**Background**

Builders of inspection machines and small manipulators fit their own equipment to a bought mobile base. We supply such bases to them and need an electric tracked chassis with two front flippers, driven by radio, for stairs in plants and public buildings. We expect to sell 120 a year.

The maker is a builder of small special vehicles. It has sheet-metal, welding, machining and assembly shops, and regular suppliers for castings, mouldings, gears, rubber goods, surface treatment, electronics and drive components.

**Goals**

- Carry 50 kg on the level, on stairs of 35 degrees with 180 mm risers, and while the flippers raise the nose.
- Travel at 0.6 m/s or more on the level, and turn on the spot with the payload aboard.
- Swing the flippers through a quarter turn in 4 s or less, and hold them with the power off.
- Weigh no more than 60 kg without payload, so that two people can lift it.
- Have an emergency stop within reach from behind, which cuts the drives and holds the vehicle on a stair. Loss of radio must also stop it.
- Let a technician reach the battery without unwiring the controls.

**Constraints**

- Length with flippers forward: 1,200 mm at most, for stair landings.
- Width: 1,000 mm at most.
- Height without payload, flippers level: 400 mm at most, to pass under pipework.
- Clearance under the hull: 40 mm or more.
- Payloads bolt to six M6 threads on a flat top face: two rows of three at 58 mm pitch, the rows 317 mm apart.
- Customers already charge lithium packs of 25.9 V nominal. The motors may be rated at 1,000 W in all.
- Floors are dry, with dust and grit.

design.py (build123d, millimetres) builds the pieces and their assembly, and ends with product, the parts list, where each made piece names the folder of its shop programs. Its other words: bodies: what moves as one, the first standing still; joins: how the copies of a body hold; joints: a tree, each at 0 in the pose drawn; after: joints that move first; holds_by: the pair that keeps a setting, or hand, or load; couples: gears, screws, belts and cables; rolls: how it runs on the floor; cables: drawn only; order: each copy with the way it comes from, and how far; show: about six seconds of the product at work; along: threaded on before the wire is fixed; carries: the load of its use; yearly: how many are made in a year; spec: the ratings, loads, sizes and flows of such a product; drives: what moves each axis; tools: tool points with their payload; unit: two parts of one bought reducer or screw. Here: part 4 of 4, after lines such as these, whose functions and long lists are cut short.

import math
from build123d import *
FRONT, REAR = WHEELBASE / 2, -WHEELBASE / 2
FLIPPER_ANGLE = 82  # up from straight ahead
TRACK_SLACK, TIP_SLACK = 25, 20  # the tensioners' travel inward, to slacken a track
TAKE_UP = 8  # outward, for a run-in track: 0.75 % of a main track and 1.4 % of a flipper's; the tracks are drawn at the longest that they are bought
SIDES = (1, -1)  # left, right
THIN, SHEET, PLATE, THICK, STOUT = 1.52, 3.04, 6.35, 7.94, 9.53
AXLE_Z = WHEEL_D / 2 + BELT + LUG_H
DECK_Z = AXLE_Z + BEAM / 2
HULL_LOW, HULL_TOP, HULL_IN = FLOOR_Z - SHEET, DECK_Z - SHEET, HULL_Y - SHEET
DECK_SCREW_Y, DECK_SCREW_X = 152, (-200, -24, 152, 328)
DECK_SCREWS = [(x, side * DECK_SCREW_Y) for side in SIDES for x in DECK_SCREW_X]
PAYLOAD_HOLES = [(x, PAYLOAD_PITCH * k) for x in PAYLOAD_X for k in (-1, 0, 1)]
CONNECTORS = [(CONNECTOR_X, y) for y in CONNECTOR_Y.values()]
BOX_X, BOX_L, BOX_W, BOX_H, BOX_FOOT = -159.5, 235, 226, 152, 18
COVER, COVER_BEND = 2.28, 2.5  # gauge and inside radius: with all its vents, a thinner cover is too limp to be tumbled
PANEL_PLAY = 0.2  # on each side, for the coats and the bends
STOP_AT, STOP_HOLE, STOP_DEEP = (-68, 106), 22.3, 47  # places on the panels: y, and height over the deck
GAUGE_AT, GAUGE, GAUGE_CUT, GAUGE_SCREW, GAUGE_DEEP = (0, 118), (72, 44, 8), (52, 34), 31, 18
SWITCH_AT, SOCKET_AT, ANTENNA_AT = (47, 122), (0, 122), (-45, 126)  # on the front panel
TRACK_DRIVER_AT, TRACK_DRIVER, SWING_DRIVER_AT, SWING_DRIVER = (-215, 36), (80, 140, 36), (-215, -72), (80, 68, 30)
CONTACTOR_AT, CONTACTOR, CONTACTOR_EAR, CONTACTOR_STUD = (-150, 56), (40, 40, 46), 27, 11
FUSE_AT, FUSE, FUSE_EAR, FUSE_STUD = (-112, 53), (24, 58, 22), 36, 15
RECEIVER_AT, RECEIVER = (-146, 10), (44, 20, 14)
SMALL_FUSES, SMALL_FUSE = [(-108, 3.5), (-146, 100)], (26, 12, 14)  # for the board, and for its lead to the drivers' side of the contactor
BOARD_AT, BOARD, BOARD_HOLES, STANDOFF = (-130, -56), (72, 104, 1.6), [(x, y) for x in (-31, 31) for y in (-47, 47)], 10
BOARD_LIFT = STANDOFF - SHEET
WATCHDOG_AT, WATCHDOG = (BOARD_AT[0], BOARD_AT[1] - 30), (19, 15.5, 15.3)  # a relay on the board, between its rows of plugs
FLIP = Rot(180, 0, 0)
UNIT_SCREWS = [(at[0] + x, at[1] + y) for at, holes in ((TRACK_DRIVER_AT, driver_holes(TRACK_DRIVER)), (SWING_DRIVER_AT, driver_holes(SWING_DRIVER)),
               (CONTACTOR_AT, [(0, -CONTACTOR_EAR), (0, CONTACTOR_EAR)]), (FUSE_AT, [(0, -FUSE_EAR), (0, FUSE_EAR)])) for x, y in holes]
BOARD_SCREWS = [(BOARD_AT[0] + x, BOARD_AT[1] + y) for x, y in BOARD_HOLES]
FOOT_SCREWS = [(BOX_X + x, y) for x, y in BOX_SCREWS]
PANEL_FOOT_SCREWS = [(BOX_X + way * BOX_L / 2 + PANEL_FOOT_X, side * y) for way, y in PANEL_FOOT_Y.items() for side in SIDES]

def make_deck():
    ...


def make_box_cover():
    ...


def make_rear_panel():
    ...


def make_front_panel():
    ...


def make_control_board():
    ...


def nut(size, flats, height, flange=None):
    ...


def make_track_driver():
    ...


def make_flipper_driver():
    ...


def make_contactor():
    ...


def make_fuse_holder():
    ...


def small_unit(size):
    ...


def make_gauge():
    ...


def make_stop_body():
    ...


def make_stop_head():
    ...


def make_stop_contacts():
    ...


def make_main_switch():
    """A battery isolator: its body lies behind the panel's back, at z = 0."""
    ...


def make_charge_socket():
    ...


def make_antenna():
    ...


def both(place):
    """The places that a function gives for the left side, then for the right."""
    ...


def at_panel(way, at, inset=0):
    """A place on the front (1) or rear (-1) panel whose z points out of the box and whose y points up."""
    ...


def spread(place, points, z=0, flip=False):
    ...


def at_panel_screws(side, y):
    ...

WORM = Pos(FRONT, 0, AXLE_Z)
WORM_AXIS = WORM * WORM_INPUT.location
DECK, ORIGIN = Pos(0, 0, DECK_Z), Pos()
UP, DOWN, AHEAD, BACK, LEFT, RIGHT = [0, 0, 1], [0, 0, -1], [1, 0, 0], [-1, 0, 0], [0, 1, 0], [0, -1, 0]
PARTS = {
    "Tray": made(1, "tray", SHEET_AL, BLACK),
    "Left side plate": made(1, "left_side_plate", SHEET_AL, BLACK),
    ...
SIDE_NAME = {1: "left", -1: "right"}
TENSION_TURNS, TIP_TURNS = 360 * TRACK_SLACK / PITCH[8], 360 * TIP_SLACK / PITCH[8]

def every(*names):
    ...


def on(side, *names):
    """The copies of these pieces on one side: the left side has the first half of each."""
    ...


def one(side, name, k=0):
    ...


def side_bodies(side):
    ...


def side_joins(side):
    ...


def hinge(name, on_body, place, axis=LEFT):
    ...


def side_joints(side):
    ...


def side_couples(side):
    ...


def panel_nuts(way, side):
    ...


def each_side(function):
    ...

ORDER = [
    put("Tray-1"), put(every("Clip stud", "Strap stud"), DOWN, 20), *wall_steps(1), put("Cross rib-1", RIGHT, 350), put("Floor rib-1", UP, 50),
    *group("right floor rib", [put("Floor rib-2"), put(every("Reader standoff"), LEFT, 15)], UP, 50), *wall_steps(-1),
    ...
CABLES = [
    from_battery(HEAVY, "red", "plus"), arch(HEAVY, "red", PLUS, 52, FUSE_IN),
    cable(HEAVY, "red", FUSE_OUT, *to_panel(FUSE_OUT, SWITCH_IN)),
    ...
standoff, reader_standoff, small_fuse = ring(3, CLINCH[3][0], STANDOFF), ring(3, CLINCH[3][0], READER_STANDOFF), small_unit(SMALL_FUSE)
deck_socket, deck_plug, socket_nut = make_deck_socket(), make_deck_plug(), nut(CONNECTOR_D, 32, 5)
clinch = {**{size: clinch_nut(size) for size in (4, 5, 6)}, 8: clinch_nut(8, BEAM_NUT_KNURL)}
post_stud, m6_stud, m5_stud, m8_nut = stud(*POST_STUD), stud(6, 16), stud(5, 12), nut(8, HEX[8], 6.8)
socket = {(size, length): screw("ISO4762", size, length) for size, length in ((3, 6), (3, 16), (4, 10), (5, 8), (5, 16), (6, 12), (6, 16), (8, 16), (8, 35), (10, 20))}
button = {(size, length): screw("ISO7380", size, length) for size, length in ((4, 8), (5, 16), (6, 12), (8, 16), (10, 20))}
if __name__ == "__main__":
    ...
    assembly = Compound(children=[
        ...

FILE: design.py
        Pos(0, 0, HULL_TOP) * make_deck(),  # Deck-1
        *[p * socket[6, 12] for p in spread(DECK, DECK_SCREWS)],  # Deck screw
        *[p * clinch[6] for p in spread(DECK, PAYLOAD_HOLES, -SHEET, True)],  # Payload nut
        *[p * deck_socket for p in spread(DECK, CONNECTORS[:3])],  # Motor socket
        *[p * socket_nut for p in spread(DECK, CONNECTORS[:3])],  # Motor socket nut
        *[p * deck_plug for p in spread(DECK, CONNECTORS[:3])],  # Motor plug
        DECK * Pos(*CONNECTORS[3]) * deck_socket,  # Battery socket-1
        DECK * Pos(*CONNECTORS[3]) * socket_nut,  # Battery socket nut-1
        DECK * Pos(*CONNECTORS[3]) * deck_plug,  # Battery plug-1
        *[p * clinch[4] for p in spread(DECK, UNIT_SCREWS, -SHEET, True)],  # Unit nut
        *[p * clinch[5] for p in spread(DECK, FOOT_SCREWS, -SHEET, True)],  # Box nut
        *[p * standoff for p in spread(DECK, BOARD_SCREWS, -SHEET)],  # Board standoff
        DECK * Pos(*TRACK_DRIVER_AT) * make_track_driver(),  # Track driver-1
        DECK * Pos(*SWING_DRIVER_AT) * make_flipper_driver(),  # Flipper driver-1
        DECK * Pos(*CONTACTOR_AT) * make_contactor(),  # Contactor-1
        DECK * Pos(*FUSE_AT) * make_fuse_holder(),  # Fuse holder-1
        *[p * small_fuse for p in spread(DECK, SMALL_FUSES)],  # Control fuse holder
        DECK * Pos(*RECEIVER_AT) * small_unit(RECEIVER),  # Radio receiver-1
        *[p * socket[4, 10] for p in spread(DECK, UNIT_SCREWS, 3)],  # Unit screw
        DECK * Pos(*BOARD_AT, BOARD_LIFT) * make_control_board(),  # Control board-1
        DECK * Pos(*WATCHDOG_AT, BOARD_LIFT + BOARD[2]) * small_unit(WATCHDOG),  # Watchdog relay-1
        *[p * socket[3, 6] for p in spread(DECK, BOARD_SCREWS, BOARD_LIFT + BOARD[2])],  # Board screw
        DECK * Pos(BOX_X, 0) * make_box_cover(),  # Box cover-1
        DECK * Pos(BOX_X - BOX_L / 2, 0) * make_rear_panel(),  # Rear panel-1
        DECK * Pos(BOX_X + BOX_L / 2, 0) * make_front_panel(),  # Front panel-1
        *[p * FLIP * clinch[4] for p in both(lambda s: at_panel_screws(s, BOX_W / 2 - COVER - PANEL_PLAY - THIN))],  # Panel nut
        *[p * clinch[4] for p in spread(DECK, PANEL_FOOT_SCREWS, -SHEET, True)],  # Panel foot nut
        *[p * button[4, 8] for p in spread(DECK, PANEL_FOOT_SCREWS, THIN)],  # Panel foot screw
        *[p * button[4, 8] for p in both(lambda s: at_panel_screws(s, BOX_W / 2))],  # Panel screw
        *[p * socket[5, 8] for p in spread(DECK, FOOT_SCREWS, COVER)],  # Box screw
        at_panel(-1, STOP_AT) * make_stop_body(),  # Stop button body-1
        at_panel(-1, STOP_AT) * make_stop_head(),  # Stop button head-1
        at_panel(-1, STOP_AT, THIN) * FLIP * nut(22, 26, 6),  # Stop button nut-1
        at_panel(-1, STOP_AT) * make_stop_contacts(),  # Stop button contacts-1
        at_panel(-1, GAUGE_AT) * make_gauge(),  # Charge gauge-1
        *[p * socket[3, 6] for p in spread(at_panel(-1, GAUGE_AT), [(-GAUGE_SCREW, 0), (GAUGE_SCREW, 0)], -THIN, True)],  # Gauge screw
        at_panel(1, SWITCH_AT, THIN) * make_main_switch(),  # Main switch-1
        at_panel(1, SWITCH_AT) * nut(22, 27, 5),  # Main switch nut-1
        at_panel(1, SOCKET_AT, THIN) * make_charge_socket(),  # Charge socket-1
        at_panel(1, SOCKET_AT) * nut(16, 18, 2),  # Charge socket nut-1
        at_panel(1, ANTENNA_AT) * make_antenna(),  # Antenna-1
        at_panel(1, ANTENNA_AT, THIN) * FLIP * m8_nut,  # Antenna nut-1
    ])

product = {
    "name": "Electric tracked chassis with flippers",
    "yearly": 120,
    "pieces": {name: piece for name, (_, piece) in PARTS.items()},
    "bodies": {
        "frame": ["Tray-1"],
        "flippers": every("Worm wheel", "Centre shaft", "Coupling key", "Coupling sleeve", "Encoder ring", "Coupling set screw", "Flipper shaft", "Thrust washer", "Arm", "Arm hub", "Arm screw", "Arm nut",
                          "Hub washer", "Hub screw", "Tip plate", "Tip plate screw", "Flipper track"),
        "worm": every("Worm", "Flipper motor shaft"),
        "idler carriage": every("Cross tube", "Rear axle", "Idler bearing inner ring", "Idler spacer", "Axle collar", "Rear plate", "Axle washer", "Axle screw"),
        **side_bodies(1), **side_bodies(-1),
        "stop button": ["Stop button head-1"],
    },
    "joins": [
        *each_side(side_joins),
        ["Cross rib-1", "Tray-1", "weld"],
        *[[copy, "Tray-1", "press"] for copy in every("Clip stud", "Strap stud")],
        *[[copy, "Floor rib-2", "press"] for copy in every("Reader standoff")],
        *[[copy, "Deck-1", "press"] for copy in every("Unit nut", "Box nut", "Panel foot nut", "Payload nut", "Board standoff")],
        *[[copy, panel, "press"] for way, panel in ((1, "Front panel-1"), (-1, "Rear panel-1")) for side in SIDES for copy in panel_nuts(way, side)],
        ["Encoder ring-1", "Coupling sleeve-2", "glue"],  # retaining compound
        *[[copy, "Deck-1", "glue"] for copy in every("Radio receiver", "Control fuse holder")],  # foam tape
        ["Watchdog relay-1", "Control board-1", "glue"],  # soldered
        *[[copy, "Battery strap-1", "glue"] for copy in every("Battery pad")],
    ],
    "joints": [
        hinge("flippers", "frame", WORM),
        hinge("worm", "frame", WORM_AXIS, AHEAD),
        {"name": "track tension", "type": "slide", "on": "frame", "moves": "idler carriage", "at": [REAR, 0, AXLE_Z], "axis": AHEAD, "range": [-TAKE_UP, TRACK_SLACK],
         "after": {f"{name} tension bolt": TENSION_TURNS for name in SIDE_NAME.values()}, "holds_by": [one(1, "Plate bolt", 4), "Rear plate-1"]},
        *each_side(side_joints),
        {"name": "stop button", "type": "slide", "on": "frame", "moves": "stop button", "at": list(at_panel(-1, STOP_AT).position), "axis": AHEAD, "range": [0, 5]},
    ],
    "couples": [{"follows": "worm", "drive": "flippers", "ratio": 30, "between": ["Worm-1", "Worm wheel-1"], "unit": True}, *each_side(side_couples)],
    # Tracks: 1.27 N m x 25 x 0.88 x 2 x 0.96 = 53 N m at 60 rpm, or 0.74 m/s; the driver's 35 A give 93. The brakes hold 100 N m a side.
    #   35 degree stairs with the full 50 kg aboard (118 kg) ask 39 N m a side to stand, and 45 to climb with a tenth of the ground load lost in tracks and rollers.
    # Flippers: 0.64 N m x 20 x 0.88 x 30 = 338 N m before the worm's loss: 150 N m at 5 rpm even at its starting efficiency of 0.45; the driver is set to 220 at peak.
    #   Raising the nose with 50 kg asks 140 N m, and 180 at most with the tracks braked. The worm doesn't lock itself: the motor's brake holds the arms.
    #   The limiter slips at 240 N m, which puts 80 MPa on the centre key, under 60 on the splines and 145 in the shafts' necks.
    "drives": [
        *[{"joint": f"{SIDE_NAME[side]} drive", "by": on(side, "Track motor", "Track motor shaft"), "rated": 53, "peak": 93, "speed": 360, "brake": True} for side in SIDES],
        {"joint": "flippers", "by": every("Flipper motor", "Flipper motor shaft"), "rated": 150, "peak": 220, "speed": 30, "brake": True},
    ],
    "rolls": {"along": AHEAD, "wheels": [[f"{SIDE_NAME[side]} drive", one(side, "Sprocket")] for side in SIDES], "driven_by": "left drive"},
    "tools": [{"on": "Deck-1", "at": [DECK_SCREW_X[2], 0, DECK_Z], "payload_kg": 50}],
    "carries": [{"on": ["Deck-1"], "newtons": 490}],
    # Power rail: the 25.9 V pack (100 A at most, fused inside) feeds the deck's battery connector, a slow 60 A fuse, the main switch and the contactor, in 10 mm2 wire; its minus runs to the track driver.
    #   Track driver, 2 x 35 A: left and right motor (20 A rated, 35 A peak), each by a 3 x 2.5 mm2 cable and a cable for its Hall sensors and thermistor, through a connector in the deck.
    #   Flipper driver, 20 A, fed on from the track driver in 10 mm2 wire: flipper motor (10 A rated, 15 A peak), by the same two cables; the encoder shares its connector. All three peaks make 85 A.
    # Control rail: 25.9 V from behind the main switch, through a 5 A fuse at its source and the board's own 3 A fuse. The gauge hangs on it.
    #   The watchdog relay's coil is held by two 0.5 s timers in series on the board: edges on the receiver's serial line restart one, the controller's pulse the other.
    #   The stop button's closed contact, in series with that relay's, feeds the contactor coil (0.17 A), both drivers' enable inputs and, through each driver's ready contact, its brakes (tracks 0.5 A each, flippers 0.3 A).
    #   Coil and brakes each have a switch on the board and a twin cable. So the button disables the drivers, drops the contactor and sets all brakes,
    #   and a driver that trips or loses its supply sets its own brakes, whatever the controller does. The controller reads both ready contacts and both track speeds.
    # Precharge: the button's rail also fills the drivers' capacitors through 22 ohms and a lead fused at 5 A. The controller closes the contactor once that bus is up,
    #   and takes a bus that stays up after a stop for a welded contactor. A diode leads what the motors return at a stop back to the pack.
    # Logic rail: 5 V, 0.5 A from the board's converter: controller, receiver, flipper encoder, and the command lines of both drivers.
    # The charge socket has its own fused twin lead to the pack's protection board. There is no fan: the drivers cool through the deck and the vents, so the box is not rainproof.
    # The cables end in ring terminals and keyed plugs, and those in the hull have 150 mm of slack for lifting the deck; they are drawn taut and with bare ends
    "cables": CABLES,
    "order": ORDER,
    "show": [
        {"move": {"left drive": 300, "right drive": 300, "flippers": FLIPPER_ANGLE - 40}, "seconds": 1.5},
        {"move": {"left drive": 600, "right drive": 600, "flippers": FLIPPER_ANGLE + 12}, "seconds": 1.8},
        {"move": {"left drive": 0, "right drive": 0, "flippers": 0}, "seconds": 3.2},
    ],
    "spec": {"grams": 60000, "volts": 25.9, "watts": 1000, "loads": [{"joint": "flippers", "newton_metres": 240}, {"joint": "left drive", "newton_metres": 93}]},
}
